We build remotely driven machines for police and army bomb squads, and need a tracked bomb-disposal robot with an arm. The operator must be able to inspect, move and carry off suspect objects while everyone else stays away.

1. Build 100 a year.
2. It must be no wider than 590 mm. Parked with the arm folded, it must fit within 1,000 mm of length and 1,000 mm of height, aerial included.
3. Mass ready to drive, with arm and batteries: 52 kg.
4. It must drive at 1.6 m/s on paved ground, and turn on the spot there.
5. It must climb stairs of 40 degrees and a single step of 300 mm.
6. The arm must reach 2 m from its shoulder and hold 6 kg there, straight ahead, without tipping the vehicle.
7. It must lift 16 kg from the ground within 200 mm of its front.
8. It must grip objects up to 180 mm wide, and turn and tilt them.
9. The operator must see ahead, behind, to both sides, along the arm and into the grip.
10. Control is by radio, or by copper or fibre cable where radio is barred.
11. It must run for 4 hours of mixed work at 48 V, which our customers' chargers supply. Batteries must be changed in the field without tools.
12. Sealing is to IP66. It will work in rain, mud and rubble, and be hosed down afterwards.
13. A stop control on the vehicle must cut power to every drive. The arm must not drop, and the operator must keep the picture.

We are a machining and sheet-metal shop. We have no tools for casting or injection moulding, and we assemble by hand.

## Design

**Getting over a step and still driving on a road**

The 300 mm step decides the running gear. A plain wheel can't climb a step higher than its own radius, so wheels would have to be over 600 mm across, and two in a row already pass the 1,000 mm of length. One long fixed track per side would climb, but it scrubs its whole length whenever the robot turns on tarmac.

I choose four short tracks that swing about the axles. Upright they park within the length. Laid flat they put the end wheels 1,330 mm apart. Outboard of each track sits a 280 mm tyre for paved ground, held by four bolts.

The width is then spent from the middle outward: lower hull to 76 mm, track from 137 to 189, tyre from 198 to 290. That makes 580 mm. A tyre from 193 to 295 would fill the 590 mm and pass them with any bulge, so I give up 5 mm of tread at each edge.

Each side has one 500 W gearmotor giving 15 N m at 300 rpm. Chains over 13 and 32 teeth drive both axles, at 122 rpm and 1.79 m/s on the tyres. They give 15 x 32/13 x 0.95 = 35 N m a side. On 40-degree stairs 60 kg pulls back with 378 N. Even at the tyres' radius of 140 mm that is only 53 N m, against 70 from both sides.

A flipper must lift as well as roll. Half the robot on the tips of two flippers is 294 N x 0.446 m / 2 = 66 N m each. A self-locking worm motor and a 17:80 gear pair give 90 N m, and a clutch slips at 120. At 90 N m the teeth carry 1,125 N. The hub gear is hard-anodised 7075, and the pinion is nickel-plated 42CrMo4 because it runs in mud.

The tyre hangs far out. A 1,600 N knock from a kerb puts 4.3 kN on the outer axle bearing and 2.7 kN on the inner, against static ratings of 5.0 and 3.7 kN. That moment would work the 2.5 mm hull sides, so an extruded cross tie joins the left and right pivot housings.

**Folding two metres into one**

Two equal links for 2 m would each be about 1 m long, and with their joint heads they would pass the parked length. Three links folded in a Z fit: 536 mm, 600 mm, and 711 mm from elbow to the middle of the jaw pads. A telescope adds 150 mm, for 1,997 mm in all. The links lie on alternate sides of the middle plane, within 76 mm either way, so the folded arm drops between the upright flippers.

At full reach the 6 kg load asks 118 N m of the shoulder. The moving arm, estimated at 12.5 kg with its centre 0.96 m out, asks another 118. I considered worm gears, but half a degree of play is 17 mm at the jaws. In the four large joints I use strain wave sets of 160:1 with frameless motors built into the links, and hollow shafts for the cables.

- **Shoulder:** needs about 235 N m. The motor gives 2.06 x 160 x 0.75 = 247 N m, and I rate it at 245. The 4% to spare rests on estimated masses: if the weighed arm asks more, the motor must grow.
- **Middle joint:** needs about 150 N m. The gear bears 140 as a mean and 229 at peak. The next gear size is 110 mm across. It would need a 124 mm head like the shoulder's, and put more weight out on the arm, so the model makes short lifts on the motor and holds the load on the brake (1.3 x 160 = 208 N m), which leaves continuous work open.
- **Elbow:** needs about 73 N m and has 110.
- **Turret:** has 110 N m, which swings the stretched arm on a side slope of up to about 27 degrees. Its bearing is one size up, because it must take 235 N m of tilt and bears 313.
- **Wrist pitch:** needs about 26 N m and has 40. With 16 kg held level it would need 65, so that load is carried with the forearm hanging.
- **Wrist roll:** has 11 N m, enough for 6 kg held 185 mm off centre.
- **Telescope:** lifts 16 kg and its own moving parts with 188 N, and has 300. Its screw locks itself.
- **Jaws:** the spindle's 2,400 N becomes 184 N at each jaw when nearly shut, and more when open.

The links are milled 6061 shells with walls of about 2 mm, closed by a screwed cover. In the lower link, 235 N m over walls 70 mm apart and 72 mm wide gives about 23 MPa. Without casting tools, milling from plate suits 100 a year, and each joint's seats are bored in the link itself.

The hull is 5052 sheet, cut, folded and welded. Flipper plates and fingers are laser-cut 7075. The track is rubber moulded round an aramid cord band. Its two rows of drive lugs are staggered, so a plain two-part mould draws off sideways.

**Staying alive in the wet**

Two 48 V packs of 6 Ah hold 576 Wh, a mean of 144 W over 4 hours. Each pack is swapped with its side box: undo two thumb screws, then slide it outward off a floating plug.

The stop button opens a contactor and drops the 12 V run line, without which every brake falls. The radio and the cameras in hull and palm stay on their own supply. The flippers hold by their worms.

There are seven cameras: nose, tail, both sides, column, forearm and palm. Power and bus leads run from joint to joint through 12 mm bores. A coiled lead takes up the telescope's stroke. Lip seals, a foam deck gasket and soft sealant under the flanges keep water out.

**Putting it together**

The hull is welded and coated first. Cross ties, worm units and travel drives go in from above. The pivots follow, then the chains, the electronics tray and the deck. The arm is built from the turret outward, and each cover closes after its joint is wired.

Flippers and wheels come last. A stop bolt draws the idler back so that the track slips on. Two pairs of parts are reamed together and must stay pairs: drive cheek with pitch hub, and outer tube with drive mount.

**Against the brief**

1. *100 a year:* met. No casting or injection tool is needed, but the track needs a press mould, and the cross tie, the side box and the forearm's two tubes an extrusion die each.
2. *Size:* length and height are met, at about 890 mm parked and 872 to the aerial. The width is 580 mm by its nominal sizes, which leaves 5 mm a side for tolerances and the tyres' bulge under load. If a tyre flattens by 4 mm and all that rubber goes sideways, it bulges by about 2.5 mm a side. The width under load is to be measured.
3. *52 kg:* missed. I estimate 22.6 for the hull, 12.4 for flippers, 7.7 for wheels and 17.1 for the arm, about 60 kg. No single part can give back 8 kg, so I ask the buyer: may it weigh 60, or should reach and lift come down to save weight?
4. *Speed:* met at 1.79 m/s. Turning on the spot is to be tested.
5. *Stairs and step:* torque is there; grip and balance are to be tested.
6. *Reach and 6 kg:* the reach is met. The middle of the pads comes to 1,997 mm, and they run 42 mm either way, from 1,955 to 2,039, so they hold a load at 2,000. The lift is within every joint's peak, but the middle joint is 7% over its mean rating, so continuous work there is missed: it needs the larger gear, or the buyer's word that short lifts will do. The front flippers must be down, or the robot tips: load and arm turn it about the front axle with 6 x 9.81 x 1.54 + 12.5 x 9.81 x 0.50 = 152 N m, and the rest holds 121. Lowered, the two flippers hold the difference, at up to 120 N m each. Until both are down, the controller therefore keeps elbow and grip within 850 mm ahead of the shoulder, and while either is further out it keeps both flippers down. Lifting 16 kg at 200 mm from the front takes 813 mm. At 850 mm, on level ground, 16 kg and the whole 12.5 kg of moving arm would tip the robot about its front axle with 28.5 x 9.81 x 0.392 = 110 N m, and the other 47 kg hold it with 121.
7. *16 kg:* missed by the grip. The joints meet it, with about 200 N m of 245 at the shoulder and at most 137 at the middle joint, whose motor gives 190 and whose gear bears 140 as a mean. The grip needs friction of 0.43 at the pads, to be tested. Rain or mud can take it lower and drop the load, so the jaw drive, fingers and pins must all be sized for twice the force that wet pads prove to need. That puts weight on the arm's end, so the joints' loads and the mass must be worked out again.
8. *Grip:* met, at 200 mm. Roll is 180 degrees either way. Pitch is 90 either way, but only with the telescope out.
9. *Views:* met, with seven cameras, but the arm's three share one video line and show one at a time.
10. *Links:* radio, copper and fibre are fitted; range is to be tested.
11. *Power:* 48 V and tool-free change are met; 4 hours is to be tested.
12. *IP66:* to be tested.
13. *Stop:* power and picture are met by the circuit. The brakes hold 400 N m at the shoulder against 235, and 208 at middle joint and elbow against 150 and 73. The wrist's brakes have no torque stated yet, and must be ordered to hold 26 N m in pitch and 11 in roll. All this is to be proved on the first machine.

Two weak spots remain. Turned fully sideways, the arm must be kept to about 1,800 mm empty and 1,000 mm with 6 kg, and the controller enforces this. The road wheels' damper springs are stressed to about 850 MPa at 1,000 N, and need their fatigue life worked out before release, then a life test; if it falls short, they need thicker wire.

The model that follows doesn't have the stronger gripper yet. It can't be released before the gripper's drive and strength, the middle joint's gear, the wrist's brakes and the damper springs are settled and the buyer has answered on the mass.

design.py (build123d, millimetres) builds the pieces and their assembly, and ends with product, the parts list, where each made piece names the folder of its shop programs. Part 1 of 6:

FILE: design.py
"""Tracked EOD robot: four flippers with tyres, and a folding seven-axis arm with a gripper."""

import functools
import math

from build123d import *


# The nose points to -y, and +x is the robot's left. Pieces of a corner have z along the axle,
# counted from the robot's middle; (s, h) is a place on a flipper, s outward and h up from the axle.

EDGE = 0.5  # lead-in chamfer
SLIP = 0.04  # off a shaft that slides into a reamed bore
TIGHT = 0.03  # on a shaft that is pressed in
SEAT = 0.01  # on a shaft under a bearing (k6), and off its bore (N7)
DOWEL_HOLE, FINGER_EYE = 5.98, 6.03  # reamed for a 6 mm pin: tight, and running
PIN_TIGHT, PIN_FREE = 0.02, 0.1  # off the hole that holds a dowel, and on the hole that goes over it
CLEAR = {2.5: 2.9, 3: 3.4, 4: 4.5, 5: 5.5, 6: 6.6, 8: 9}  # clearance holes
PITCH = {2.5: 0.45, 3: 0.5, 4: 0.7, 5: 0.8, 6: 1, 8: 1.25}
CAP_HEAD = {2.5: 4.5, 3: 5.5, 4: 7, 5: 8.5, 6: 10, 8: 13}  # ISO 4762
BUTTON_HEAD = {3: 5.7, 4: 7.6, 5: 9.5, 6: 10.5}  # ISO 7380
SUNK_HEAD = 2.24  # ISO 10642, times the thread
KEY_SIZE = {2.5: 2, 3: 2.5, 4: 3, 5: 4, 6: 5, 8: 6}
BEARINGS = {"626": (6, 19, 6), "MR128": (8, 12, 3.5), "688": (8, 16, 5), "6800": (10, 19, 5), "6900": (10, 22, 6), "6902": (15, 28, 7), "6804": (20, 32, 7), "6904": (20, 37, 9), "6004": (20, 42, 12),
            "6806": (30, 42, 7), "6810": (50, 65, 7)}

# ---- Lower hull
HULL_X, HULL_Y, HULL_BOTTOM, HULL_TOP = 76, 339, 77, 253
HULL_WALL, BELLY_WALL, BEND_R = 2.5, 2, 3
NOSE_Z, BEVEL_Y = 110, 250  # the bevel under nose and tail
AXLE_Y, AXLE_Z = 240, 140
EYE_Z = 150
TOW_BAR = (140, 20, 10)
BEZEL_Z, BEZEL_W, BEZEL_H, BEZEL_T = 201, 138, 52, 13
WINDOW_D, WINDOW_T, WINDOW_PITCH = 32, 3, 42.5
BEZEL_SCREWS = [(sx * WINDOW_PITCH / 2, sz * 17) for sx in (1, -1) for sz in (1, -1)]
PANEL_THREAD, PANEL_HOLE = 16, 16.5  # M16 x 1.5 cameras, lamps and sockets
SIDE_CAMERA_Y, SIDE_CAMERA_Z = 20, 226  # beside the long chain's tensioner
RAIL_X, RAIL_W, RAIL_T, RAIL_BOTTOM, RAIL_TOP = 46, 32, 11, 232, 352
RAIL_SCREW_Z = (246, 271, 318)

# ---- Upper hull and side boxes
DECK_X, DECK_Y, DECK_Z = 100, 331, 349
SHELF_Z, UPPER_WALL, FRAME_T = HULL_TOP + 2.5, 1.5, 5
HATCH_X, HATCH_Y0, HATCH_Y1, HATCH_RIM = 87, -278, 100, 12
GASKET_FREE, GASKET_T, COVER_T, WASHER_T = 3, 2, 1.5, 0.8  # the foam is squeezed by a third
HATCH_SCREWS = [(sx * (HATCH_X + 6), y) for sx in (1, -1) for y in (-270, -149, -28, 93)] + [(0, HATCH_Y0 - 6), (0, HATCH_Y1 + 6)]
STOP_AT, SWITCH_AT, CHARGE_AT = (-79, -312), (-66, -241), (-66, -198)
BOX_W, BOX_L, BOX_H, BOX_WALL, BOX_LID = 78, 208, 94, 1.5, 12
BOX_SCREWS = [(DECK_X + BOX_W / 2, sy * (BOX_L / 2 - 5)) for sy in (1, -1)]  # thumb screws under the shelf
BOX_PLUG, BOX_PLUG_D, BOX_PLUG_H, BOX_PLUG_BACK, BATTERY_PLAY, BATTERY_PAD, LID_SPIGOT = (0, 308), 26, 14, 12, 0.4, 20, 8
SOCKET_X, SOCKET_Z = (-60, -20, 20), 298  # tether, fibre and vent in the tail
ANTENNA_AT, ANTENNA_TOP = (70, 315), 872

# ---- Travel drive
CHAIN_PITCH, CHAIN_ROLLER, CHAIN_TOOTH = 8, 5, 2.8  # ISO 606 05B-1
MOTOR_TEETH, AXLE_TEETH = 13, 32
CHAIN_X = (62.5, 52.5)  # short and long chain
TRAVEL_Y, TRAVEL_D, TRAVEL_L = 52.2, 98, 80  # chains of 70 and 96 links then have a quarter of a per cent of slack
TRAVEL_SCREWS = [(sx * 17.5, sy * 30) for sx in (1, -1) for sy in (1, -1)]
BULKHEAD_X, BULKHEAD_Y, BULKHEAD_TOP, BULKHEAD_T, BULKHEAD_FOOT = 43, 111, 211, 2.5, 25
BULKHEAD_SCREWS = [(59, y) for y in (-90, 0, 90)]
CHAIN_MIDDLE = sum(CHAIN_X) / 2
CHAIN_IDLER, CHAIN_TAKE_UP = (43, 15), (-6, 15)  # from the motor and over the axles, on a new chain; its way down to fit the chain, and up for 1% of wear
CHAIN_IDLER_Y = (-TRAVEL_Y - CHAIN_IDLER[0], -TRAVEL_Y + CHAIN_IDLER[0])
BRACKET_HEAD, BRACKET_SCREWS, BRACKET_ROD = (22, 34), [(7, 28), (-7, 28)], 50
WORM_Z, WORM_PILOT, WORM_ARM_T = (3, 43), 36, 14

# ---- Pivots
PIVOT_PILOT, PIVOT_FLANGE, PIVOT_SCREW_R, PIVOT_END = 92, 6.5, 54, 151.5
TIE_ANGLES, WORM_ARM_ANGLES = (-90, -30, 30, 90), (156, 204)  # from s: four pivot screws go into the cross tie, and two into the worm spacer, between the runs of the chain
TIE_WALL, TIE_BOSS, TIE_PORT, TIE_WAY = 1.5, 10, 4.2, (-190, -110)
DRUM_R, DRUM_END, DRUM_WALL = 70, 105.5, 1.5
AXLE_D, AXLE_Z0, AXLE_Z1 = 20, 49.5, 215
AXLE_BEARINGS, HUB_BEARINGS, PINION_BEARINGS = (70, 132), (88, 126), (49, 94)
SLEEVE_L, AXLE_SPACER_L, SEAL_Z = 9, 4, 145
AXLE_KEYS = ((58, 14), (182, 56))  # DIN 6885 6 x 6: middle and length
GEAR_MODULE, HUB_TEETH, PINION_TEETH = 2, 80, 17
GEAR_Z0, GEAR_Z1, GEAR_RECESS, GEAR_WEB_Z = 107.5, 123.5, 144, 120
PINION_Z0, PINION_Z1 = GEAR_Z0 - 0.5, GEAR_Z1 + 0.5
PINION_S = -GEAR_MODULE * (HUB_TEETH + PINION_TEETH) / 2
PINION_SCREW_R, PINION_PILOT, PINION_FLANGE, PINION_KEY, PINION_SEAL_Z, PINION_BORE = 24, 34, 5, (24, 25), 102, (11, 53)
HUB_D, HUB_NECK, HUB_SCREW_R = 71, 69, 44
HUB_WINDOW_R, HUB_WINDOW_ANGLE, HUB_WINDOW_CORNER = 36.5, 46, 8  # between the six spokes
HUB_RELIEF_R, HUB_RELIEF_Z = 33, (HUB_BEARINGS[0] + 9, HUB_BEARINGS[1] - 2)  # between the bearings' shoulders

# ---- Flippers
PLATE_Z, PLATE_T = 125, 8
TRACK_X, TRACK_W, TRACK_T, TRACK_RIB, TRACK_RIBS = 163, 52, 4.5, 9.5, 36
LUG_W, LUG_H, LUG_GAP, CORD, CORD_W = 24, 5.5, 5, 2.5, 48  # the two rows of drive lugs inside, and the depth and width of the cords
SPROCKET_R, SPROCKET_W, SPROCKET_TEETH = 93, 20, 30
DISC_R, DISC_HUB_R, DISC_HOLE, DISC_HOLE_R = 47, 14, 16, 26
IDLER, ROAD_WHEEL, RETURN_ROLLER = (-22, 446), (96, 133), (-56, 211)
RETURN_R, RETURN_W, RETURN_FLANGE = 34, 50, 6.5
ROCKER_PIVOT, DAMPER_PIN, DAMPER_POST = (33, 225), (36, 182), (-40, 153)
CARRIER_W, ROCKER_WEB = 18, 12
ROLLER_R, ROLLER_PITCH, ROLLER_TUCK, ROLLER_RAIL_AT, ROLLER_RAIL_W = 11, 26.5, 6, 154, 20
RAIL_FEET = [(sx * 55, -20) for sx in (1, -1)]
BLOCK_H0, BLOCK_H1, BLOCK_W, BLOCK_FACE, BLOCK_SCREW = 304, 348, 64, 177, 25
ROD_S, ROD_END, CROSSHEAD_H, IDLER_TRAVEL = 17, 268, 36, 12
IDLER_GIVE, STOP_BOLT, STOP_LIP, STOP_THREAD, NUT_M6 = 3, 140, 5, 14, (6, 10, 5.2)  # the bolt's collar has this play either way in the carrier; screwed down, it draws the idler back
STOP_COLLAR = IDLER[1] - CROSSHEAD_H + STOP_LIP + IDLER_GIVE
STOP_TOP = STOP_COLLAR + NUT_M6[2]
RIB_S, RIB_W, RIB_T, RIB_H0, RIB_H1, RIB_SCREWS = 17, 8, 12, 35, 335, (52, 137, 233, 328)
POST_SPIGOT, POST_FOOT = 12, 22
DAMPER_SEATS, DAMPER_STROKE, DAMPER_WIRE, TENSION_WIRE = (14, 58), 8, 4.5, 2.5
DAMPER_EYE, DAMPER_FLANGE, DAMPER_NECK, DAMPER_COLLAR_T = (15, 10), (18, 11), (14, 10), 4  # eye and flange pass through the spring, and the neck has flats

# ---- Wheels
TYRE_R, TYRE_W, TYRE_X, TYRE_PITCHES = 140, 92, 244, 24  # 5 mm a side are left for tolerances and the tyre's bulge under load
TREAD = [(-7, 7, 8.5, 0, 0), (-1, 7, 2.5, 0.36, 0.1), (-7, 1, 2.5, -0.36, 0.1),  # each row of blocks: from, to, its angle, its place in the pitch, and how far it lies under the crown
         (18, 28, 8.5, 0.5, 0), (14, 18, 8.5, 0.5, 1.5), (-28, -18, 8.5, 0.5, 0), (-18, -14, 8.5, 0.5, 1.5), (35, TYRE_W / 2, 11, 0, 0), (-TYRE_W / 2, -35, 11, 0, 0)]
RIM_SEAT, RIM_LIP, RIM_W, RIM_T, BEAD_SQUEEZE = 60, 66, 37, 1.5, 1
WHEEL_PILOT, WHEEL_BOLT_R, WHEEL_BOLTS = 48, 39, 4

# ---- Electronics
TRAY_X, TRAY_Y0, TRAY_Y1, TRAY_T = 86, -272, 94, 1.5
TRAY_STUDS = [(sx * 80.5, y) for sx in (1, -1) for y in (-255, -90, 80)]
BOARD_T, BOARD_LIFT = 1.6, 8
POWER_BOARD, CONTROLLER_BOARD = (0, -35, 130, 120), (0, -135, 100, 70)  # middle and size
RADIO, VIDEO, CONTACTOR = (45, -228, 56, 66, 22), (-25, -228, 64, 66, 24), (30, 58, 40, 32, 46)  # middle and size
RESISTOR_Y, RESISTOR_LUG, RESISTOR = -203, 7, (0, 0, 57, 48, 25)  # the brake resistor lies across the belly, which is its heat sink
POWER_PLUGS = {"left battery": (45, 51), "right battery": (-45, 51), "charge": (0, 53), "contactor in": (10, 27), "contactor out": (-12, 13), "resistor": (55, 36), "right travel": (-52, -16), "left travel": (-28, -16),
               "front left flipper": (-9, -16), "front right flipper": (3, -16), "rear left flipper": (15, -16), "rear right flipper": (27, -16), "arm": (52, -16),
               "coil": (35, -52), "controller": (10, -52), "stop": (-18, -52), "switch": (-28, -52)}
CONTROLLER_PLUGS = {"power": (10, 27), "rear left lamp": (34, 27), "rear right lamp": (-34, 27), "front left lamp": (34, -27), "front right lamp": (-34, -27), "radio": (16, -27), "video": (-18, -27)}
JOINT_PLUGS = {"in": (43.5, 17, 0), "out": (43.5, -17, 0), "motor": (43.5, 0, 0), "brake": (22, 26, 76), "camera": (22, -27.5, -76)}  # middle, and the angle at which the plug goes in
PLUG_RISE, PLUG_BEND = 3.7, 72  # the lying Micro-Fit plugs: their middle over the board, and how far out their leads turn
TRAY_WAYS, TRAY_GROMMET = [(-50, 45), (0, -182)], (19, 22)  # the grommet's bore and hole
JOINT_BOARD_D, JOINT_BOARD_HOLE, JOINT_BOARD_SCREW_R, JOINT_BOARD_TAB = 72, 16, 23, (50, 26)  # the tab reaches into the beam, where the plugs have room
JOINT_BOARD_PEGS = [(45.24, way * y) for y in (5.35, 14.65, 19.35) for way in (1, -1)]  # the Micro-Fit 43045 sockets' 3 mm pegs

# ---- Arm: places are (y, z); a link has x along it and z outward from the face that meets the next link
TURRET_Y, TURRET_Z, TURRET_R, TURRET_T = 218, 354, 98, 8
TURRET_CUP, TURRET_SCREW_R, TURRET_FLANGE_R, TURRET_BEARING = 115, 65, 72, 32  # the size 32 bearing takes 313 N m of tilt; the stretched arm with 6 kg gives 235
SHOULDER_Z, COLUMN_R, COLUMN_FOOT = 508, 76, 6
EAR_Y, EAR_X, EAR_T = 87, 31, 8.5  # the column's two ears, by which it is screwed down
COLUMN_SCREWS, COLUMN_DOWELS = [(sy * EAR_Y, x) for sy in (1, -1) for x in (7, EAR_X - 7)], [(sy * EAR_Y, EAR_X / 2) for sy in (1, -1)]
LOWER_L, LOWER_DIP, MIDDLE_L, MIDDLE_RISE, FOREARM_DIP = 536, 6.1, 600, 19.3, 12.3
LINK_GAP, LINK_W, LINK_COVER, LINK_CHAMFER, LINK_HALF, LINK_WALL = 1, 72.5, 3, 2, 36, 2
HEAD_FLAT = {25: 49, 32: 62}  # half the width across a link's eight-sided head
POCKET_R = 8.2

# ---- Joint cartridges, by the size of their strain wave set: z = 0 is the face of the link that holds the motor.
SET_D, SET_SCREW_R, SET_SCREW, SPLINE_T = {25: 85, 32: 110}, {25: 37.5, 32: 50}, {25: 4, 32: 5}, {25: 10, 32: 14}
CUP_D, SET_PILOT, MOTOR_D, CUP_SCREW = {25: 62, 32: 82}, {25: 67, 32: 88}, {25: 68, 32: 76}, {25: 6, 32: 8}
CUP_SCREW_R, OUTPUT_SCREW_R, OUTPUT_SCREW = {25: 15, 32: 20}, {25: 23, 32: 31}, {25: 5, 32: 6}
MOUNT_T, FLANGE_T, SPLINE_Z, CASE_END, CUP_END, OUTPUT_Z, OUTPUT_PILOT, WEB_T = 4, 8, 6, 34, 38, 52, 30, 5
SET_SCREW_Z, JOINT_SEAL_Z, JOINT_SEAL_T, STATOR_Z, SHAFT_FLAT = 44, 23, 4, -32, 9.2
ROTOR_BEARINGS, REAR_FLOAT, BRAKE_Z, BOARD_SPACER, CLOCK_PIN = (-40, -3), 1, (-58, -43), 2.5, (-9, 32)  # the pin's start and length
BRAKE_D, BRAKE_SCREW_R, MOTOR_WAY = {25: 56, 32: 70}, {25: 24.5, 32: 30}, {25: (24.5, -10), 32: (29, -10)}
JOINT_BOARD_Z = BRAKE_Z[0] - BOARD_SPACER
MAGNET_D, MAGNET_T, MAGNET_GAP = 21, 5, 0.5  # the ring runs beside the angle sensor, with this gap to it and to the board
MAGNET_Z = JOINT_BOARD_Z - BOARD_T - MAGNET_GAP - MAGNET_T
MAGNET_HUB_D, MAGNET_FLANGE_D, TUBE_RELIEF, TUBE_THREAD = 16, 19, 1.1, (14, 0.5, 3.5)  # the thread's diameter, pitch and length
TUBE_END = MAGNET_Z - 0.5
WINDING_HEAD, WINDING_ROOM, STATOR_LEDGE, BRAKE_SCREW_SUNK = 4, 1.5, 1, 4
ROTOR_RING = (1.2, 1.3, 33, 19.2)  # the two snap rings: their thickness, and their grooves' width and diameters
MOTORS = {"68x13": (68, 12), "68x26": (68, 24), "76x26": (76, 24)}  # frameless: diameter and stack
RATIO = 160

# ---- Forearm, wrist and gripper: z runs forward from the elbow, y up from the forearm's middle line
TUBE_W, TUBE_H, TUBE_WALL, TUBE_Z0, TUBE_Z1 = 75, 65, 2, 60, 405
INNER_W, INNER_H, INNER_WALL, INNER_Z0, INNER_Z1, STROKE = 60, 50, 2, 96, 241, 150
MOUNT_Z1, GEAR_POCKET, LEAD_X, LEAD_MOTOR_X, LEAD_TEETH, LEAD_PITCH = 84, 72, 16, -9, 25, 3
MOUNT_SCREWS = [(x, sy * 23) for x in (26, -6) for sy in (1, -1)]
LEAD_GEAR_Z, LEAD_GEAR_T = 63.5, 6.5
GEAR_KEY = (6, LEAD_GEAR_Z + LEAD_GEAR_T / 2, 2.8)  # DIN 6885 2 x 2: length, middle and floor
LEAD_START = LEAD_GEAR_Z - 0.05  # the washer bears on the screw's end, and leaves its bearings this play
TUBE_SCREWS, FOREARM_WAY, FOREARM_WAY_D = [(x, 74) for x in (15, -15)], (-25, 14), 11
NUT_Z, NUT_L, NUT_FLANGE, NUT_SCREW = 86, 18, 2.5, (20, 103)
PAD_Z, PAD_D, PAD_SHIM = (110, 220), 26, 1  # each shim is peeled until the slide has 0.1 to 0.2 of play in its tube
WIPER_Z, WIPER_T = 238, 3
WRIST_Z, WRIST_R, CHEEK_T = 321, 29.5, 5
FORK_Z0, FORK_SCREWS = 217, [(sy * 17, z) for sy in (1, -1) for z in (222, 232)]
MOUTH_T, ROLL_RING, ROLL_END, ROLL_D, ROLL_Z0, ROLL_SCREW_R, ROLL_OUTPUT_R = 3.5, 63, 428, 60, 360, 26, 11.5
MOUTH_SCREWS = [(sx * 25.5, sy * 25.5) for sx in (1, -1) for sy in (1, -1)]
CAMERA_W, CAMERA_H, CAMERA_Y, CAMERA_Z0, CAMERA_Z1, CAMERA_FRONT, CAMERA_CROWN = 56, 36, 61, 342, 432, 2.5, 2.5
CAMERA_SCREWS = [(sx * 24, sy * 14) for sx in (1, -1) for sy in (1, -1)]
CAMERA_FEET = [(sx * 32, z) for sx in (1, -1) for z in (362, 392)]
CARRIER_Z0, CARRIER_Z1, CARRIER_PITCH, CARRIER_WAY, CARRIER_BRACKET = 72, 341, 11, 91, 104  # the cable chain
CARRIER_ANCHOR, CARRIER_END = (0, 78), (0, 335)
CAMERA_WAY_Y, CAMERA_WAY_D, CAMERA_BACK = 50, 6.5, 12
GRIP_Z0, GRIP_Z1, GRIP_LIP, GRIP_H, WINDOW_Z0, WINDOW_X = 431, 535, 562, 42, 437, 30
OUTER_PIVOT, INNER_PIVOT, FINGER_L, FINGER_T, CRANK_R = (36, 466), (21, 494), 130, 4, 22  # (x, z)
JAW_TIP, JAW_OPENING, JAW_PAD_T, JAW_PAD_L, JAW_FLANGE = 753, 200, 2, 84, 7
JAW_NECK, JAW_NECK_FLOOR = (612, 642), 27  # the two windows in a jaw's shoulder, either side of a rib
CROSSHEAD_T, SPINDLE_SCREW_R, PALM_CAMERA = 14, 13, (-26.5, 6)
GRIP_COVER_SCREWS, GRIP_SLEEVE_L = (497, 509), 24
SHOULDER_L = FINGER_T + 0.4  # of the shoulder screws in jaws and forearm

# ---- Wrist pitch: z is its axis, and x runs forward. The size 17 strain wave set just goes into the forearm, so its motor lies behind it and drives it by a belt.
PITCH_RATIO, PITCH_D, PITCH_PILOT, PITCH_CUP_D, PITCH_SCREW_R, PITCH_CUP_SCREW_R = 120, 60, 48, 44, 27, 9.5
PITCH_SPLINE_Z, PITCH_CUP_END, PITCH_CASE_T, PITCH_BEARING_Z, PITCH_HUB_R = (3, 9.5), -17, 4, -25.3, 12
PITCH_MOTOR_X, PITCH_MOTOR_D, PITCH_MOTOR_Z, PITCH_MOTOR_SCREW_R = -53.6, 40, (-30.5, 7.5), 9.5  # these centres suit a belt of 186
PULLEY_TEETH, BELT_PITCH, BELT_W, BELT_Z, BELT_FLOOR, BELT_ROOM = (60, 15), 2, 6, 17.2, 15.5, (21, 13.5)  # the room's radius round each pulley
PITCH_COVER_Z, PITCH_COVER_T, PITCH_INPUT_Z, PITCH_SHAFT_FLAT, PITCH_JOURNAL = 24.5, 2, 11.5, 3.5, 18
FORK_BACK, FORK_FLANGE, FORK_FLOOR, FORK_SHELF, FORK_WAY, FORK_WAY_D = INNER_Z1 - WRIST_Z, 3, 2, 10, (15.3, 13.8), 6.5  # the way is at (y, z)
PITCH_DRIVER, PITCH_MOTOR_WAY, BORE_CAP_T = (-10, 22, 28, 7), (-15.5, -10), 4  # the driver's z and size
WRIST_LEAD, LEAD_COIL = 3, (25, 13.5, 2)  # the wrist's lead lies in a flat coil: its outer and inner radius, and its turns
WRIST_PLATE, WRIST_LEG, ROLL_SOCKETS = (31, 33), 14, (10, 10, 20)  # the socket block's half length, and where it begins and ends off the axis
CHEEK_SCREWS = [(x, sy * 24.5) for x in (40, 64) for sy in (1, -1)]


# ======================================================================== Helpers

def polar(radius, degrees, centre=(0, 0)):
    return centre[0] + radius * math.cos(math.radians(degrees)), centre[1] + radius * math.sin(math.radians(degrees))


def ring(radius, count, start=0):
    """Places on a pitch circle."""
    return [polar(radius, start + 360 * k / count) for k in range(count)]


def heading(a, b):
    return math.degrees(math.atan2(b[1] - a[1], b[0] - a[0]))


def half_section(*corners):
    """A turned piece's section from its corners (r, z); a third number chamfers that corner."""
    points = []
    for k, (r, z, *cut) in enumerate(corners):
        here = Vector(r, 0, z)
        beside = [Vector(c[0], 0, c[1]) for c in (corners[k - 1], corners[(k + 1) % len(corners)])]
        points += [here + (p - here).normalized() * cut[0] for p in beside] if cut else [here]
    return Face(Wire.make_polygon(points))


def outline(*corners, plane=Plane.XY):
    """A flat face from its corners (x, y); a third number rounds that corner."""
    runs = []
    for k, (x, y, *radius) in enumerate(corners):
        here = Vector(x, y)
        a, b = [(Vector(c[0], c[1]) - here).normalized() for c in (corners[k - 1], corners[(k + 1) % len(corners)])]
        if radius and radius[0]:
            half = math.radians(a.get_angle(b)) / 2
            back = radius[0] / math.tan(half)
            runs.append([here + a * back, here + (a + b).normalized() * (radius[0] / math.sin(half) - radius[0]), here + b * back])
        else:
            runs.append([here])
    edges = []
    for run, following in zip(runs, runs[1:] + runs[:1]):
        if len(run) == 3:
            edges.append(Edge.make_three_point_arc(*run))
        if (following[0] - run[-1]).length > 1e-6:
            edges.append(Edge.make_line(run[-1], following[0]))
    face = Face(Wire(edges))
    return plane * (face if face.normal_at().Z > 0 else -face)


def rounded(x0, y0, x1, y1, radius=0, plane=Plane.XY):
    return outline((x0, y0, radius), (x1, y0, radius), (x1, y1, radius), (x0, y1, radius), plane=plane)


def disc(diameter, at=(0, 0), plane=Plane.XY):
    return plane * Face(Wire.make_circle(diameter / 2, Plane((*at, 0))))


def sector(r0, r1, start, end, corner, z=0):
    """A piece of a ring between two angles, with round corners."""
    outer, inner = [[polar(r, at) for at in (start, (start + end) / 2, end)] for r in (r1, r0)]
    face = Face(Wire([Edge.make_three_point_arc(*outer), Edge.make_line(outer[2], inner[2]), Edge.make_three_point_arc(*inner[::-1]), Edge.make_line(inner[0], outer[0])]))
    return Pos(0, 0, z) * face.fillet_2d(corner, face.vertices())


def wraps(circles):
    """For circles (x, y, r) in anticlockwise order: the angles at which a band meets and leaves each."""
    leave = [heading(a, b) - math.degrees(math.acos((a[2] - b[2]) / math.dist(a[:2], b[:2]))) for a, b in zip(circles, circles[1:] + circles[:1])]
    return [(leave[k - 1], leave[k - 1] + (leave[k] - leave[k - 1]) % 360) for k in range(len(circles))]


def band_line(circles, offset=0):
    """The closed line of a band round the circles, offset outward."""
    arcs = [[polar(c[2] + offset, angle, c) for angle in (a, (a + b) / 2, b)] for c, (a, b) in zip(circles, wraps(circles))]
    return Wire([edge for arc, following in zip(arcs, arcs[1:] + arcs[:1]) for edge in (Edge.make_three_point_arc(*arc), Edge.make_line(arc[2], following[0]))])


def band_face(circles, offset=0, z=0):
    return Pos(0, 0, z) * Face(band_line(circles, offset))


def level(z):
    return Plane.XY.offset(z)


def holes(places, diameter, z0, z1, plane=Plane.XY):
    """Round holes at (x, y) on the plane, from z0 to z1 along its normal."""
    add([Solid.make_cylinder(diameter / 2, abs(z1 - z0), Plane(plane.from_local_coords((x, y, min(z0, z1))), plane.x_dir, plane.z_dir)) for x, y in places], mode=Mode.SUBTRACT)


def countersinks(places, thread, z, way=-1, plane=Plane.XY):
    """Seats for ISO 10642 heads in the face at z; the screws point along way."""
    r0, r1 = SUNK_HEAD * thread / 2, CLEAR[thread] / 2
    add([Solid.make_cone(r0, r1, r0 - r1, Plane(plane.from_local_coords((x, y, z)), plane.x_dir, plane.z_dir * way)) for x, y in places], mode=Mode.SUBTRACT)


def lead_in(at, diameter, z, way=-1):
    """A chamfer at the mouth of a bore that runs along way from z."""
    add(Solid.make_cone(diameter / 2 + EDGE, diameter / 2, EDGE, Plane((*at, z), x_dir=(1, 0, 0), z_dir=(0, 0, way))), mode=Mode.SUBTRACT)


def seat_bore(at, diameter, mouth, floor):
    """A seat or pilot bore, with its lead-in."""
    holes([at], diameter, mouth, floor)
    lead_in(at, diameter, mouth, math.copysign(1, floor - mouth))


def seat_r(bearing):
    return (BEARINGS[bearing][1] - SEAT) / 2


def keyway(width, reach, z0, z1):
    """DIN 6885 keyway in a bore, toward +y."""
    extrude(rounded(-width / 2, 0, width / 2, reach, plane=level(z0)), z1 - z0, mode=Mode.SUBTRACT)


def key_face(width, length, z, floor):
    """A round-ended key along z, seen from +y."""
    return rounded(-width / 2, -z - length / 2, width / 2, -z + length / 2, width / 2, Plane((0, floor, 0), x_dir=(1, 0, 0), z_dir=(0, 1, 0)))


def involute_gear(module, teeth, backlash=0.15, phase=0):
    """The outline of a 20 degree spur gear, with a tooth at the angle phase."""
    pitch = module * teeth / 2
    base, tip, root = pitch * math.cos(math.radians(20)), pitch + module, pitch - 1.25 * module
    involute = lambda r: math.tan(math.acos(base / r)) - math.acos(base / r)
    half = lambda r: math.degrees((math.pi * module / 2 - backlash) / (2 * pitch) + involute(pitch) - involute(max(r, base)))
    foot = max(base, root)
    flank = (foot, (foot + tip) / 2 - module / 5, tip)
    edges = []
    for k in range(teeth):
        at, following = phase + 360 * k / teeth, phase + 360 * (k + 1) / teeth
        rise, fall = [polar(r, at - half(r)) for r in flank], [polar(r, at + half(r)) for r in flank[::-1]]
        floor = [polar(root, at + half(root)), polar(root, (at + following) / 2), polar(root, following - half(root))]
        edges += [Edge.make_three_point_arc(*rise), Edge.make_three_point_arc(rise[2], polar(tip, at), fall[0]), Edge.make_three_point_arc(*fall), Edge.make_three_point_arc(*floor)]
        if foot > root:
            edges += [Edge.make_line(fall[2], floor[0]), Edge.make_line(floor[2], polar(foot, following - half(foot)))]
    return Face(Wire(edges))


def hex_socket(across, z, depth):
    extrude(outline(*ring(across / math.sqrt(3), 6), plane=level(z)), -depth, mode=Mode.SUBTRACT)


# ======================================================================== Standard parts

@functools.cache
def make_cap_screw(d, length):
    with BuildPart() as screw:  # ISO 4762
        revolve(half_section((0, -length), (d / 2, -length, d / 10), (d / 2, 0), (CAP_HEAD[d] / 2, 0), (CAP_HEAD[d] / 2, d, d / 10), (0, d)), Axis.Z)
        hex_socket(KEY_SIZE[d], d, 0.55 * d)
    return screw.part


@functools.cache
def make_button_screw(d, length):
    r, h = BUTTON_HEAD[d] / 2, 0.55 * d
    with BuildPart() as screw:  # ISO 7380
        revolve(half_section((0, -length), (d / 2, -length, d / 10), (d / 2, 0), (r, 0), (r, 0.15 * h), (0.82 * r, 0.6 * h), (0.45 * r, h), (0, h)), Axis.Z)
        hex_socket(0.62 * d, h, 0.6 * h)
    return screw.part


@functools.cache
def make_sunk_screw(d, length):
    r = SUNK_HEAD * d / 2
    with BuildPart() as screw:  # ISO 10642
        revolve(half_section((0, -length), (d / 2, -length, d / 10), (d / 2, d / 2 - r), (r, 0), (0, 0)), Axis.Z)
        hex_socket(0.62 * d, 0, 0.4 * d)
    return screw.part


@functools.cache
def make_nut(d, across, height):
    with BuildPart() as nut:
        extrude(outline(*ring(across / math.sqrt(3), 6)), height)
        holes([(0, 0)], d, 0, height)
    return nut.part


@functools.cache
def make_ring(inside, outside, height):
    """A washer, bush, seal or magnet ring; also a coil spring at its fitted length."""
    with BuildPart() as part:
        revolve(half_section((inside / 2, 0), (outside / 2, 0), (outside / 2, height), (inside / 2, height)), Axis.Z)
    return part.part


@functools.cache
def make_bearing_ring(name, outer):
    """The row of balls is drawn as a ridge in the outer ring, which runs in the inner ring's groove."""
    bore, outside, width = BEARINGS[name]
    split, groove, gap = bore / 2 + 0.16 * (outside - bore), 0.07 * (outside - bore), 0.1 * outer
    r0, r1, z0, z1 = split + 2 * gap, (outside if outer else bore) / 2, 0.3 * width + gap, 0.7 * width - gap
    with BuildPart() as part:
        revolve(half_section((r0, 0), (r1, 0, 0.3), (r1, width, 0.3), (r0, width), (r0, z1), (r0 - groove, z1), (r0 - groove, z0), (r0, z0)), Axis.Z)
    return part.part


@functools.cache
def make_e_clip(groove, outside, thickness):
    with BuildPart() as clip:  # DIN 6799, open toward +x
        extrude(disc(outside), thickness)
        holes([(0, 0)], groove, 0, thickness)
        extrude(outline((0, -0.42 * groove), (outside, -0.42 * groove), (outside, 0.42 * groove), (0, 0.42 * groove)), thickness, mode=Mode.SUBTRACT)
    return clip.part


@functools.cache
def make_snap_ring(groove, outside, thickness):
    with BuildPart() as clip:
        extrude(disc(outside), thickness)
        holes([(0, 0)], groove, 0, thickness)
        extrude(rounded(0, -2, outside, 2), thickness, mode=Mode.SUBTRACT)
    return clip.part


@functools.cache
def make_lock_nut(d, across, height, collar):
    with BuildPart() as nut:  # ISO 10511
        extrude(outline(*ring(across / math.sqrt(3), 6)), height)
        revolve(half_section((0, height), (0.47 * across, height), (0.47 * across, collar, 0.4), (0, collar)), Axis.Z)
        holes([(0, 0)], d, 0, collar)
    return nut.part


@functools.cache
def make_clinch_nut(d, shank, body):
    with BuildPart() as nut:
        revolve(half_section((d / 2, -0.9), (shank / 2, -0.9), (shank / 2, 0), (body / 2, 0), (body / 2, 2), (d / 2, 2)), Axis.Z)
    return nut.part


def make_insert(d, length):
    with BuildPart() as insert:
        revolve(half_section((d / 2, -length), (d / 2 + 0.5, -length), (d / 2 + 0.5, 0), (d / 2, 0)), Axis.Z)
    return insert.part


@functools.cache
def make_dowel(d, length):
    """A pin, or a self-clinching stud."""
    with BuildPart() as pin:
        revolve(half_section((0, 0), (d / 2, 0, d / 10), (d / 2, length, d / 10), (0, length)), Axis.Z)
    return pin.part


def make_threaded_rod(d, length):
    with BuildPart() as rod:  # DIN 976
        revolve(half_section((0, -length), (d / 2, -length, d / 10), (d / 2, 0), (0, 0)), Axis.Z)
    return rod.part


@functools.cache
def make_key(width, length):
    with BuildPart() as key:  # DIN 6885 A
        extrude(key_face(width, length, 0, 0), width)
    return key.part


# ======================================================================== Hull

def bent_strip(path, thickness):
    """The section of a bent sheet: its outside follows the path, its metal lies to the left."""
    inner = []
    for k, here in enumerate(path):
        before, after = heading(path[max(k - 1, 0)], path[max(k, 1)]), heading(path[min(k, len(path) - 2)], path[min(k + 1, len(path) - 1)])
        turn = (after - before + 180) % 360 - 180
        inner.append(polar(thickness / math.cos(math.radians(turn / 2)), before + turn / 2 + 90, here))
    bends = [0 < k < len(path) - 1 for k in range(len(path))]
    return [(*p, (BEND_R + thickness) * b) for p, b in zip(path, bends)] + [(*p, BEND_R * b) for p, b in zip(inner, bends)][::-1]


BELLY_PATH = [(-HULL_Y, HULL_TOP), (-HULL_Y, NOSE_Z), (-BEVEL_Y, HULL_BOTTOM), (BEVEL_Y, HULL_BOTTOM), (HULL_Y, NOSE_Z), (HULL_Y, HULL_TOP)]
WINDOWS = [(k * WINDOW_PITCH, 0) for k in (-1, 0, 1)]
FLOOR_Z = HULL_BOTTOM + BELLY_WALL
BULKHEAD_PATH = [(BULKHEAD_X + BULKHEAD_FOOT, BULKHEAD_TOP), (BULKHEAD_X, BULKHEAD_TOP), (BULKHEAD_X, FLOOR_Z), (BULKHEAD_X + BULKHEAD_FOOT, FLOOR_Z)]
BULKHEAD_SLOTS = [(y + along, *[AXLE_Z + CHAIN_IDLER[1] + high + way for way in CHAIN_TAKE_UP]) for y in CHAIN_IDLER_Y for along, high in BRACKET_SCREWS]
WALL_TOP = DECK_Z - FRAME_T
PINION_Y = AXLE_Y + PINION_S
TIE_SCREWS, WORM_ARM_SCREWS = [[polar(PIVOT_SCREW_R, at) for at in angles] for angles in (TIE_ANGLES, WORM_ARM_ANGLES)]
PIVOT_SCREWS = TIE_SCREWS + WORM_ARM_SCREWS
PINION_SCREWS = [polar(PINION_SCREW_R, at) for at in (30, 150, 210, 330)]


def make_belly():
    """Nose, floor and tail in one strip."""
    with BuildPart() as part:
        extrude(outline(*bent_strip(BELLY_PATH, BELLY_WALL), plane=Plane.YZ), HULL_X - HULL_WALL, both=True)
        for ends in ((HULL_Y - 5, HULL_Y), (-HULL_Y, 5 - HULL_Y)):
            holes([(x, BEZEL_Z) for x, _ in WINDOWS], 24, *ends, Plane.XZ)
            holes([(x, BEZEL_Z + z) for x, z in BEZEL_SCREWS], CLEAR[4], *ends, Plane.XZ)
        holes([(0, EYE_Z)], CLEAR[8], HULL_Y - 5, HULL_Y, Plane.XZ)
        holes([(way * RAIL_X, RAIL_SCREW_Z[0]) for way in (1, -1)], CLEAR[4], HULL_Y - 5, HULL_Y, Plane.XZ)
        holes([(way * x, way * y) for x, y in BULKHEAD_SCREWS for way in (1, -1)], CLEAR[5], HULL_BOTTOM, FLOOR_Z)
        holes([(x, RESISTOR_Y) for _, x in module_screws(RESISTOR, RESISTOR_LUG)], CLEAR[4], HULL_BOTTOM, FLOOR_Z)
    return part.part


def make_hull_side():
    with BuildPart() as part:
        extrude(outline(*[(y, z, (BEND_R + BELLY_WALL) * (z < HULL_TOP)) for y, z in BELLY_PATH]), HULL_WALL)
        for way in (1, -1):
            holes([(way * AXLE_Y, AXLE_Z)], PIVOT_PILOT + 0.2, 0, HULL_WALL)
            holes([(way * (AXLE_Y + s), AXLE_Z + h) for s, h in PIVOT_SCREWS], CLEAR[5], 0, HULL_WALL)
            holes([(way * PINION_Y, AXLE_Z)], PINION_PILOT + 0.2, 0, HULL_WALL)
            holes([(way * PINION_Y + y, AXLE_Z + z) for y, z in PINION_SCREWS], CLEAR[5], 0, HULL_WALL)
        holes([(SIDE_CAMERA_Y, SIDE_CAMERA_Z)], PANEL_HOLE, 0, HULL_WALL)
    return part.part


def tie_section():
    """A half tube round the axle's sprocket, with a screw port under each of four pivot screws."""
    r0, r1, (start, *_, end) = PIVOT_SCREW_R - TIE_WALL / 2, PIVOT_SCREW_R + TIE_WALL / 2, TIE_ANGLES
    with BuildSketch() as section:
        add(sector(r0, r1, start, end, 0.4))
        add([disc(TIE_BOSS, at) for at in TIE_SCREWS])
        fillet(section.vertices().filter_by(lambda corner: min(abs(math.hypot(corner.X, corner.Y) - r) for r in (r0, r1)) < 0.01), TIE_WALL)
        add([disc(TIE_PORT, at) for at in TIE_SCREWS], mode=Mode.SUBTRACT)
    return section.sketch


def make_cross_tie():
    """A beam from one pivot housing to the other: it takes the moment of the wheels' overhang, up and down as well as fore and aft, off the hull sides."""
    half = HULL_X - HULL_WALL
    with BuildPart() as part:
        extrude(tie_section(), half, both=True)
        holes(TIE_SCREWS, 5, half - 15, half)
        holes(TIE_SCREWS, 5, -half, 15 - half)
    return part.part


def make_tow_bar():
    """The tow eye's nut: it leads the pull to the hull's corners."""
    length, high, thick = TOW_BAR
    with BuildPart() as part:
        extrude(band_face([(length / 2 - 4, 0, 4), (0, 0, high / 2), (4 - length / 2, 0, 4), (0, 0, high / 2)]), thick)
        holes([(0, 0)], 8, 0, thick)
    return part.part


def make_shelf():
    """Lies on the lower hull, and carries the upper hull and both side boxes."""
    wing_x, wing_y = DECK_X + BOX_W + 2, BOX_L / 2 + 2
    quarter = [(wing_x, wing_y, 2), (DECK_X, wing_y, 2), (DECK_X, DECK_Y), (HULL_X, DECK_Y), (HULL_X, HULL_Y)]
    half = quarter + [(-x, *rest) for x, *rest in quarter[::-1]]
    with BuildPart() as part:
        extrude(outline(*half, *[(-x, -y, *r) for x, y, *r in half]), SHELF_Z - HULL_TOP)
        extrude(rounded(-HULL_X + 3.5, -DECK_Y + 6, HULL_X - 3.5, DECK_Y - 6, 8), SHELF_Z - HULL_TOP, mode=Mode.SUBTRACT)
        extrude(rounded(HULL_WALL - HULL_X - 0.2, TIE_WAY[0], HULL_X - HULL_WALL + 0.2, TIE_WAY[1], 1), SHELF_Z - HULL_TOP, mode=Mode.SUBTRACT)  # the cross ties' way in
        for way in (1, -1):
            extrude(rounded(way * (DECK_X + 8), -wing_y + 24, way * (wing_x - 8), wing_y - 24, 10), SHELF_Z - HULL_TOP, mode=Mode.SUBTRACT)
            holes([(way * x, y) for x, y in BOX_SCREWS], CLEAR[5], 0, SHELF_Z - HULL_TOP)
        holes(TRAY_STUDS, 4, 0, SHELF_Z - HULL_TOP)
    return part.part


def make_upper_side():
    with BuildPart() as part:
        extrude(rounded(-DECK_Y, SHELF_Z, DECK_Y, WALL_TOP), UPPER_WALL)
        holes([BOX_PLUG], 22.3, 0, UPPER_WALL)
    return part.part


def make_upper_nose():
    with BuildPart() as part:
        extrude(rounded(UPPER_WALL - DECK_X, SHELF_Z, DECK_X - UPPER_WALL, WALL_TOP), UPPER_WALL)
        holes([(way * RAIL_X, z) for way in (1, -1) for z in RAIL_SCREW_Z[1:]], CLEAR[4], 0, UPPER_WALL)
    return part.part


def make_upper_tail():
    with BuildPart() as part:
        extrude(rounded(UPPER_WALL - DECK_X, SHELF_Z, DECK_X - UPPER_WALL, WALL_TOP), UPPER_WALL)
        holes([(x, SOCKET_Z) for x in SOCKET_X], PANEL_HOLE, 0, UPPER_WALL)
    return part.part


def make_top_frame():
    with BuildPart() as part:
        extrude(rounded(-DECK_X, -DECK_Y, DECK_X, DECK_Y), FRAME_T)
        extrude(rounded(-HATCH_X, HATCH_Y0, HATCH_X, HATCH_Y1, 8), FRAME_T, mode=Mode.SUBTRACT)
        holes(HATCH_SCREWS, 4, 0, FRAME_T)
        holes([STOP_AT], 22.3, 0, FRAME_T)  # IEC 60947 panel hole
        holes([ANTENNA_AT], PANEL_HOLE, 0, FRAME_T)
        holes([(0, TURRET_Y)], TURRET_CUP + 0.3, 0, FRAME_T)
        holes([(x, TURRET_Y + y) for x, y in TURRET_SCREWS], 5, 0, FRAME_T)
    return part.part


def hatch_outline():
    return rounded(-HATCH_X - HATCH_RIM, HATCH_Y0 - HATCH_RIM, HATCH_X + HATCH_RIM, HATCH_Y1 + HATCH_RIM, 6)


def make_deck_gasket():
    """At its free thickness; a collar in each hole stops the cover."""
    with BuildPart() as part:
        extrude(hatch_outline(), GASKET_FREE)
        extrude(rounded(-HATCH_X, HATCH_Y0, HATCH_X, HATCH_Y1, 8), GASKET_FREE, mode=Mode.SUBTRACT)
        holes(HATCH_SCREWS, 6.2, 0, GASKET_FREE)
    return part.part


def make_deck_cover():
    with BuildPart() as part:
        extrude(hatch_outline(), COVER_T)
        holes(HATCH_SCREWS, CLEAR[4], 0, COVER_T)
        holes([SWITCH_AT, CHARGE_AT], PANEL_HOLE, 0, COVER_T)
    return part.part


def make_bulkhead():
    """Carries one side's travel motor; the brackets of the two chain idlers are drawn up from its top flange, and clamped in its slots."""
    face, slot = BULKHEAD_X + BULKHEAD_T, CLEAR[5] / 2
    with BuildPart() as part:
        extrude(outline(*bent_strip(BULKHEAD_PATH, BULKHEAD_T), plane=Plane.XZ), BULKHEAD_Y, both=True)
        holes([(-TRAVEL_Y, AXLE_Z)], 40.2, BULKHEAD_X, face, Plane.YZ)
        holes([(y - TRAVEL_Y, AXLE_Z + z) for y, z in TRAVEL_SCREWS], CLEAR[4], BULKHEAD_X, face, Plane.YZ)
        holes([(TRAVEL_Y + 5, AXLE_Z + 5)], 90, BULKHEAD_X, face, Plane.YZ)
        holes([(y, FLOOR_Z + 22) for y in (-92, -8)] + [(y, BULKHEAD_TOP - 22) for y in (-66, -38)] + [(-94, AXLE_Z), (-10, AXLE_Z)], 22, BULKHEAD_X, face, Plane.YZ)
        extrude([rounded(y - slot, low - slot, y + slot, high + slot, slot, Plane.YZ.offset(BULKHEAD_X)) for y, low, high in BULKHEAD_SLOTS], BULKHEAD_T, mode=Mode.SUBTRACT)
        holes(BULKHEAD_SCREWS, 6.4, FLOOR_Z, FLOOR_Z + BULKHEAD_T)
        holes([(CHAIN_MIDDLE, y) for y in CHAIN_IDLER_Y], CLEAR[5], BULKHEAD_TOP - BULKHEAD_T, BULKHEAD_TOP)
    return part.part

def make_nose_rail():
    """z = 0 is the nose; above the shelf the rail reaches back to the upper hull."""
    half = RAIL_W / 2
    with BuildPart() as part:
        extrude(rounded(-half, RAIL_BOTTOM, half, RAIL_TOP, 1), RAIL_T)
        extrude(rounded(-half + 4, SHELF_Z + 2, half - 4, DECK_Z), DECK_Y - HULL_Y)
        extrude(rounded(-4.5, RAIL_BOTTOM, 4.5, RAIL_TOP, plane=level(RAIL_T)), -5, mode=Mode.SUBTRACT)
        for low, high in ((RAIL_SCREW_Z[1] + 6, RAIL_SCREW_Z[2] - 6), (RAIL_SCREW_Z[2] + 6, DECK_Z - 4)):
            extrude(rounded(7.5 - half, low, half - 7.5, high, 7.2, level(DECK_Y - HULL_Y)), 12, mode=Mode.SUBTRACT)
        holes([(0, z) for z in RAIL_SCREW_Z], CLEAR[4], DECK_Y - HULL_Y, RAIL_T)
    return part.part


def make_bezel():
    with BuildPart() as part:
        extrude(rounded(-BEZEL_W / 2, -BEZEL_H / 2, BEZEL_W / 2, BEZEL_H / 2, BEZEL_H / 2), BEZEL_T)
        chamfer(part.edges().group_by(Axis.Z)[-1], 2)
        for at, arcs in zip(WINDOWS, ([(62, 298)], [(62, 118), (242, 298)], [(-118, 118)])):
            extrude([Pos(*at) * sector(13, BEZEL_H / 2 - 2.5, start, end, 4.2) for start, end in arcs], 6.5, dir=(0, 0, 1), mode=Mode.SUBTRACT)
        extrude([disc(16, (way * WINDOW_PITCH / 2, 0)) for way in (1, -1)], 6.5, mode=Mode.SUBTRACT)
        holes(WINDOWS, WINDOW_D, BEZEL_T - WINDOW_T - 1.5, BEZEL_T)
        holes(WINDOWS, PANEL_THREAD, 0, BEZEL_T)
        holes(BEZEL_SCREWS, 4, 0, 9)
    return part.part


def make_window():
    with BuildPart() as part:
        extrude(disc(WINDOW_D - 0.3), WINDOW_T)
    return part.part


def make_side_box():
    """A length of tube along z; x points away from the hull, y up. With its lids and its pack it is the battery that is swapped: it slides outward off the shelf."""
    z0, z1 = -BOX_L / 2 + BOX_LID, BOX_L / 2 - BOX_LID
    with BuildPart() as part:
        extrude(rounded(0, 0, BOX_W, BOX_H, plane=level(z0)), z1 - z0)
        extrude(rounded(BOX_WALL, BOX_WALL, BOX_W - BOX_WALL, BOX_H - BOX_WALL, plane=level(z0)), z1 - z0, mode=Mode.SUBTRACT)
        holes([(BOX_PLUG[1] - SHELF_Z, 0)], BOX_PLUG_D + 2, 0, BOX_WALL, Plane.YZ)
        holes([(BOX_W / 2, way * (z1 - LID_SPIGOT / 2)) for way in (1, -1)], CLEAR[3], -BOX_H, BOX_WALL - BOX_H, Plane.XZ)
    return part.part


def make_box_lid():
    """z = 0 is the tube's end."""
    inset = BOX_WALL + 0.2
    with BuildPart() as part:
        extrude(rounded(0, 0, BOX_W, BOX_H, 1), BOX_LID)
        extrude(rounded(inset, inset, BOX_W - inset, BOX_H - inset, 2), -LID_SPIGOT)
        room = pocket(rounded(inset, inset, BOX_W - inset, BOX_H - inset, 2), 1.5, [(BOX_W / 2, 9, 3), (BOX_W / 2, BOX_H - 3, 2)], -LID_SPIGOT)  # the lower boss keeps the thumb screw's hole blind
        extrude(room, LID_SPIGOT + BOX_LID - BOX_WALL, dir=(0, 0, 1), mode=Mode.SUBTRACT)
        extrude(rounded(0, 0, BOX_W, inset), 2, mode=Mode.SUBTRACT)  # a pry slot along the underside
        holes([(BOX_W / 2, -LID_SPIGOT / 2)], 3, -BOX_H, 7 - BOX_H, Plane.XZ)
        holes([(BOX_W / 2, BOX_SCREWS[0][1] - BOX_L / 2 + BOX_LID)], 5, -10, 0, Plane.XZ)
    return part.part


def make_grommet(bore, hole, length):
    with BuildPart() as part:
        revolve(half_section((bore / 2, -2), (hole / 2 + 2, -2, EDGE), (hole / 2 + 2, 0), (hole / 2, 0), (hole / 2, length, EDGE), (bore / 2, length)), Axis.Z)
    return part.part


def make_battery():
    """Rides on the tube's floor, between the lids' spigots; its socket lies sunk in its side."""
    side, half = BOX_WALL + BATTERY_PLAY, BOX_L / 2 - BOX_LID - LID_SPIGOT - 0.2
    with BuildPart() as part:
        extrude(rounded(side, BOX_WALL, BOX_W - side, BOX_H - side - BATTERY_PLAY, 4), half, both=True)
        holes([(BOX_PLUG[1] - SHELF_Z, 0)], BOX_PLUG_D + 0.4, 0, BOX_PLUG_H + 1, Plane.YZ)
    return part.part


def make_battery_pad():
    """A foam block in a lid's pocket, at its free thickness."""
    with BuildPart() as part:
        extrude(rounded(BOX_W / 2 - 20, BOX_H / 2 - 20, BOX_W / 2 + 20, BOX_H / 2 + 20, 5), BATTERY_PAD)
    return part.part


def make_thumb_screw():
    with BuildPart() as part:
        revolve(half_section((0, -10), (2.5, -10, EDGE), (2.5, 0), (5, 0), (5, 4), (8, 4, EDGE), (8, 10, EDGE), (0, 10)), Axis.Z)
    return part.part


@functools.cache
def make_panel_part(head, height, depth, thread=PANEL_THREAD):
    """A camera, socket, switch or vent: its head stands on z = 0, its threaded body goes down."""
    with BuildPart() as part:
        revolve(half_section((0, -depth), (thread / 2, -depth, EDGE), (thread / 2, 0), (head / 2, 0), (head / 2, height, 1), (head / 2 - 4, height), (head / 2 - 4, height - 1), (0, height - 1)), Axis.Z)
    return part.part


def make_capped_part(head, height, depth):
    """The power switch or the charge socket: its cap hinges on a flat base."""
    r = head / 2
    with BuildPart() as part:
        add(make_panel_part(head, height, depth))
        extrude(rounded(-r - 7, -r - 2, r + 9, r + 2, 3), 2)
        extrude(rounded(-r - 6, 2, 2 - r, height - 1, 1.9, Plane.XZ), 5, both=True)
    return part.part


def make_bullet(depth):
    """A camera or lamp that screws in from behind: its threaded nose stands on z = 0."""
    with BuildPart() as part:
        revolve(half_section((0, -depth), (11, -depth, 1), (11, 0), (PANEL_THREAD / 2, 0), (PANEL_THREAD / 2, 8, EDGE), (6, 8), (5, 7), (0, 7)), Axis.Z)
    return part.part


def make_stop_button():
    with BuildPart() as part:
        revolve(half_section((0, -42), (10, -42), (10, -18), (11, -18), (11, 0), (13.5, 0), (13.5, 5, 1), (8, 7), (13.5, 20), (13.5, 24, 1.5), (0, 24)), Axis.Z)
    return part.part


def make_antenna():
    top = ANTENNA_TOP - DECK_Z
    with BuildPart() as part:
        revolve(half_section((0, -20), (PANEL_THREAD / 2, -20, EDGE), (PANEL_THREAD / 2, 0), (11, 0), (11, 1.5), (9, 2), (9, 60), (5.5, 70), (5.5, top - 14), (6.5, top - 14), (6.5, top, 1), (0, top)), Axis.Z)
    return part.part


def make_tow_eye():
    with BuildPart() as part:  # DIN 580 M8
        revolve(half_section((0, -13), (4, -13, 0.6), (4, 0), (10, 0), (10, 3), (6, 6), (0, 6)), Axis.Z)
        with Locations(Plane((0, 0, 18), x_dir=(1, 0, 0), z_dir=(0, 1, 0))):
            Torus(14, 4)
    return part.part


# ======================================================================== Travel drive

def chain_radius(teeth):
    return CHAIN_PITCH / 2 / math.sin(math.pi / teeth)


def sprocket_outline(teeth, z):
    """ISO 606 teeth, with a gap toward +y."""
    pitch, seat = chain_radius(teeth), CHAIN_ROLLER / 2 + 0.1
    edges, gaps = [], []
    for k in range(teeth):
        at = 90 + 360 * k / teeth
        centre = polar(pitch, at)
        a, b = polar(seat, at - 112, centre), polar(seat, at + 112, centre)
        gaps.append([polar(2.6, at - 22, a), a, polar(pitch - seat, at), b, polar(2.6, at + 22, b)])
    for gap, following in zip(gaps, gaps[1:] + gaps[:1]):
        edges += [Edge.make_line(*gap[:2]), Edge.make_three_point_arc(*gap[1:4]), Edge.make_line(*gap[3:]), Edge.make_line(gap[4], following[0])]
    return Pos(0, 0, z) * Face(Wire(edges))


def make_axle_sprocket():
    half, offset = 8.5, (CHAIN_X[0] - CHAIN_X[1]) / 2
    with BuildPart() as part:
        revolve(half_section((10, -half, EDGE), (16, -half, EDGE), (16, half, EDGE), (10, half, EDGE)), Axis.Z)
        extrude(sprocket_outline(AXLE_TEETH, offset - CHAIN_TOOTH / 2), CHAIN_TOOTH)
        holes([(0, 0)], AXLE_D, 0, half - EDGE)
        holes(ring(26, 6), 14, 0, half)
        keyway(6, 12.8, -half, half)
    return part.part


def make_motor_sprocket():
    with BuildPart() as part:
        for x in CHAIN_X:
            extrude(sprocket_outline(MOTOR_TEETH, x - CHAIN_TOOTH / 2), CHAIN_TOOTH)
        extrude(disc(24, plane=level(48)), 17)
        holes([(0, 0)], 14, 48, 65)
        keyway(5, 9.3, 48, 65)
    return part.part


def chain_wheels(centres):
    """The axle's sprocket at the origin, the motor's along +x, and the idler under the top run."""
    return [(0, 0, chain_radius(AXLE_TEETH)), (centres, 0, chain_radius(MOTOR_TEETH)), (centres - CHAIN_IDLER[0], CHAIN_IDLER[1], chain_radius(MOTOR_TEETH))]


def chain_rollers(centres):
    """Seated in the two sprockets, and evenly spread along the pitch line between them."""
    wheels = chain_wheels(centres)
    pitch_line, seated, rollers = band_line(wheels), [], []
    for wheel, teeth, (a, b) in zip(wheels, (AXLE_TEETH, MOTOR_TEETH), wraps(wheels)):
        gaps = sorted(a + (90 + 360 * k / teeth - a) % 360 for k in range(teeth))
        seated.append([polar(wheel[2], at, wheel) for at in gaps if at <= b])
    for run, following in zip(seated, seated[::-1]):
        start, end = pitch_line.param_at_point(run[-1]), pitch_line.param_at_point(following[0])
        share = (end - start) % 1
        count = round(share * pitch_line.length / CHAIN_PITCH)
        rollers += run + [tuple(pitch_line @ ((start + share * k / count) % 1))[:2] for k in range(1, count)]
    return rollers


def idler_place(centres):
    """Turned so that its gap takes the roller that it carries."""
    x, y, _ = chain_wheels(centres)[2]
    return Pos(x, y) * Rot(0, 0, heading((x, y), min(chain_rollers(centres), key=lambda roller: math.dist(roller, (x, y)))) - 90)


def make_chain(centres):
    """A roller chain. Its side plates are drawn as two bands"""
    wheels = chain_wheels(centres)
    with BuildPart() as part:
        for z in (-4.3, 1.6):
            extrude(Pos(0, 0, z) * Face(band_line(wheels, 3.5), [band_line(wheels, -3.5)]), 2.7, dir=(0, 0, 1))
        extrude([disc(CHAIN_ROLLER, at, level(-1.6)) for at in chain_rollers(centres)], 3.2)
    return part.part


def make_chain_idler():
    """Runs on a sealed 626 bearing; z = 0 is the middle of its chain."""
    half = BEARINGS["626"][2] / 2
    with BuildPart() as part:
        extrude(sprocket_outline(MOTOR_TEETH, -CHAIN_TOOTH / 2), CHAIN_TOOTH)
        extrude(disc(24, plane=level(-half - 1)), 2 * half + 1)
        holes([(0, 0)], 17, -half - 1, half)
        seat_bore((0, 0), 2 * seat_r("626"), half, -half)
    return part.part
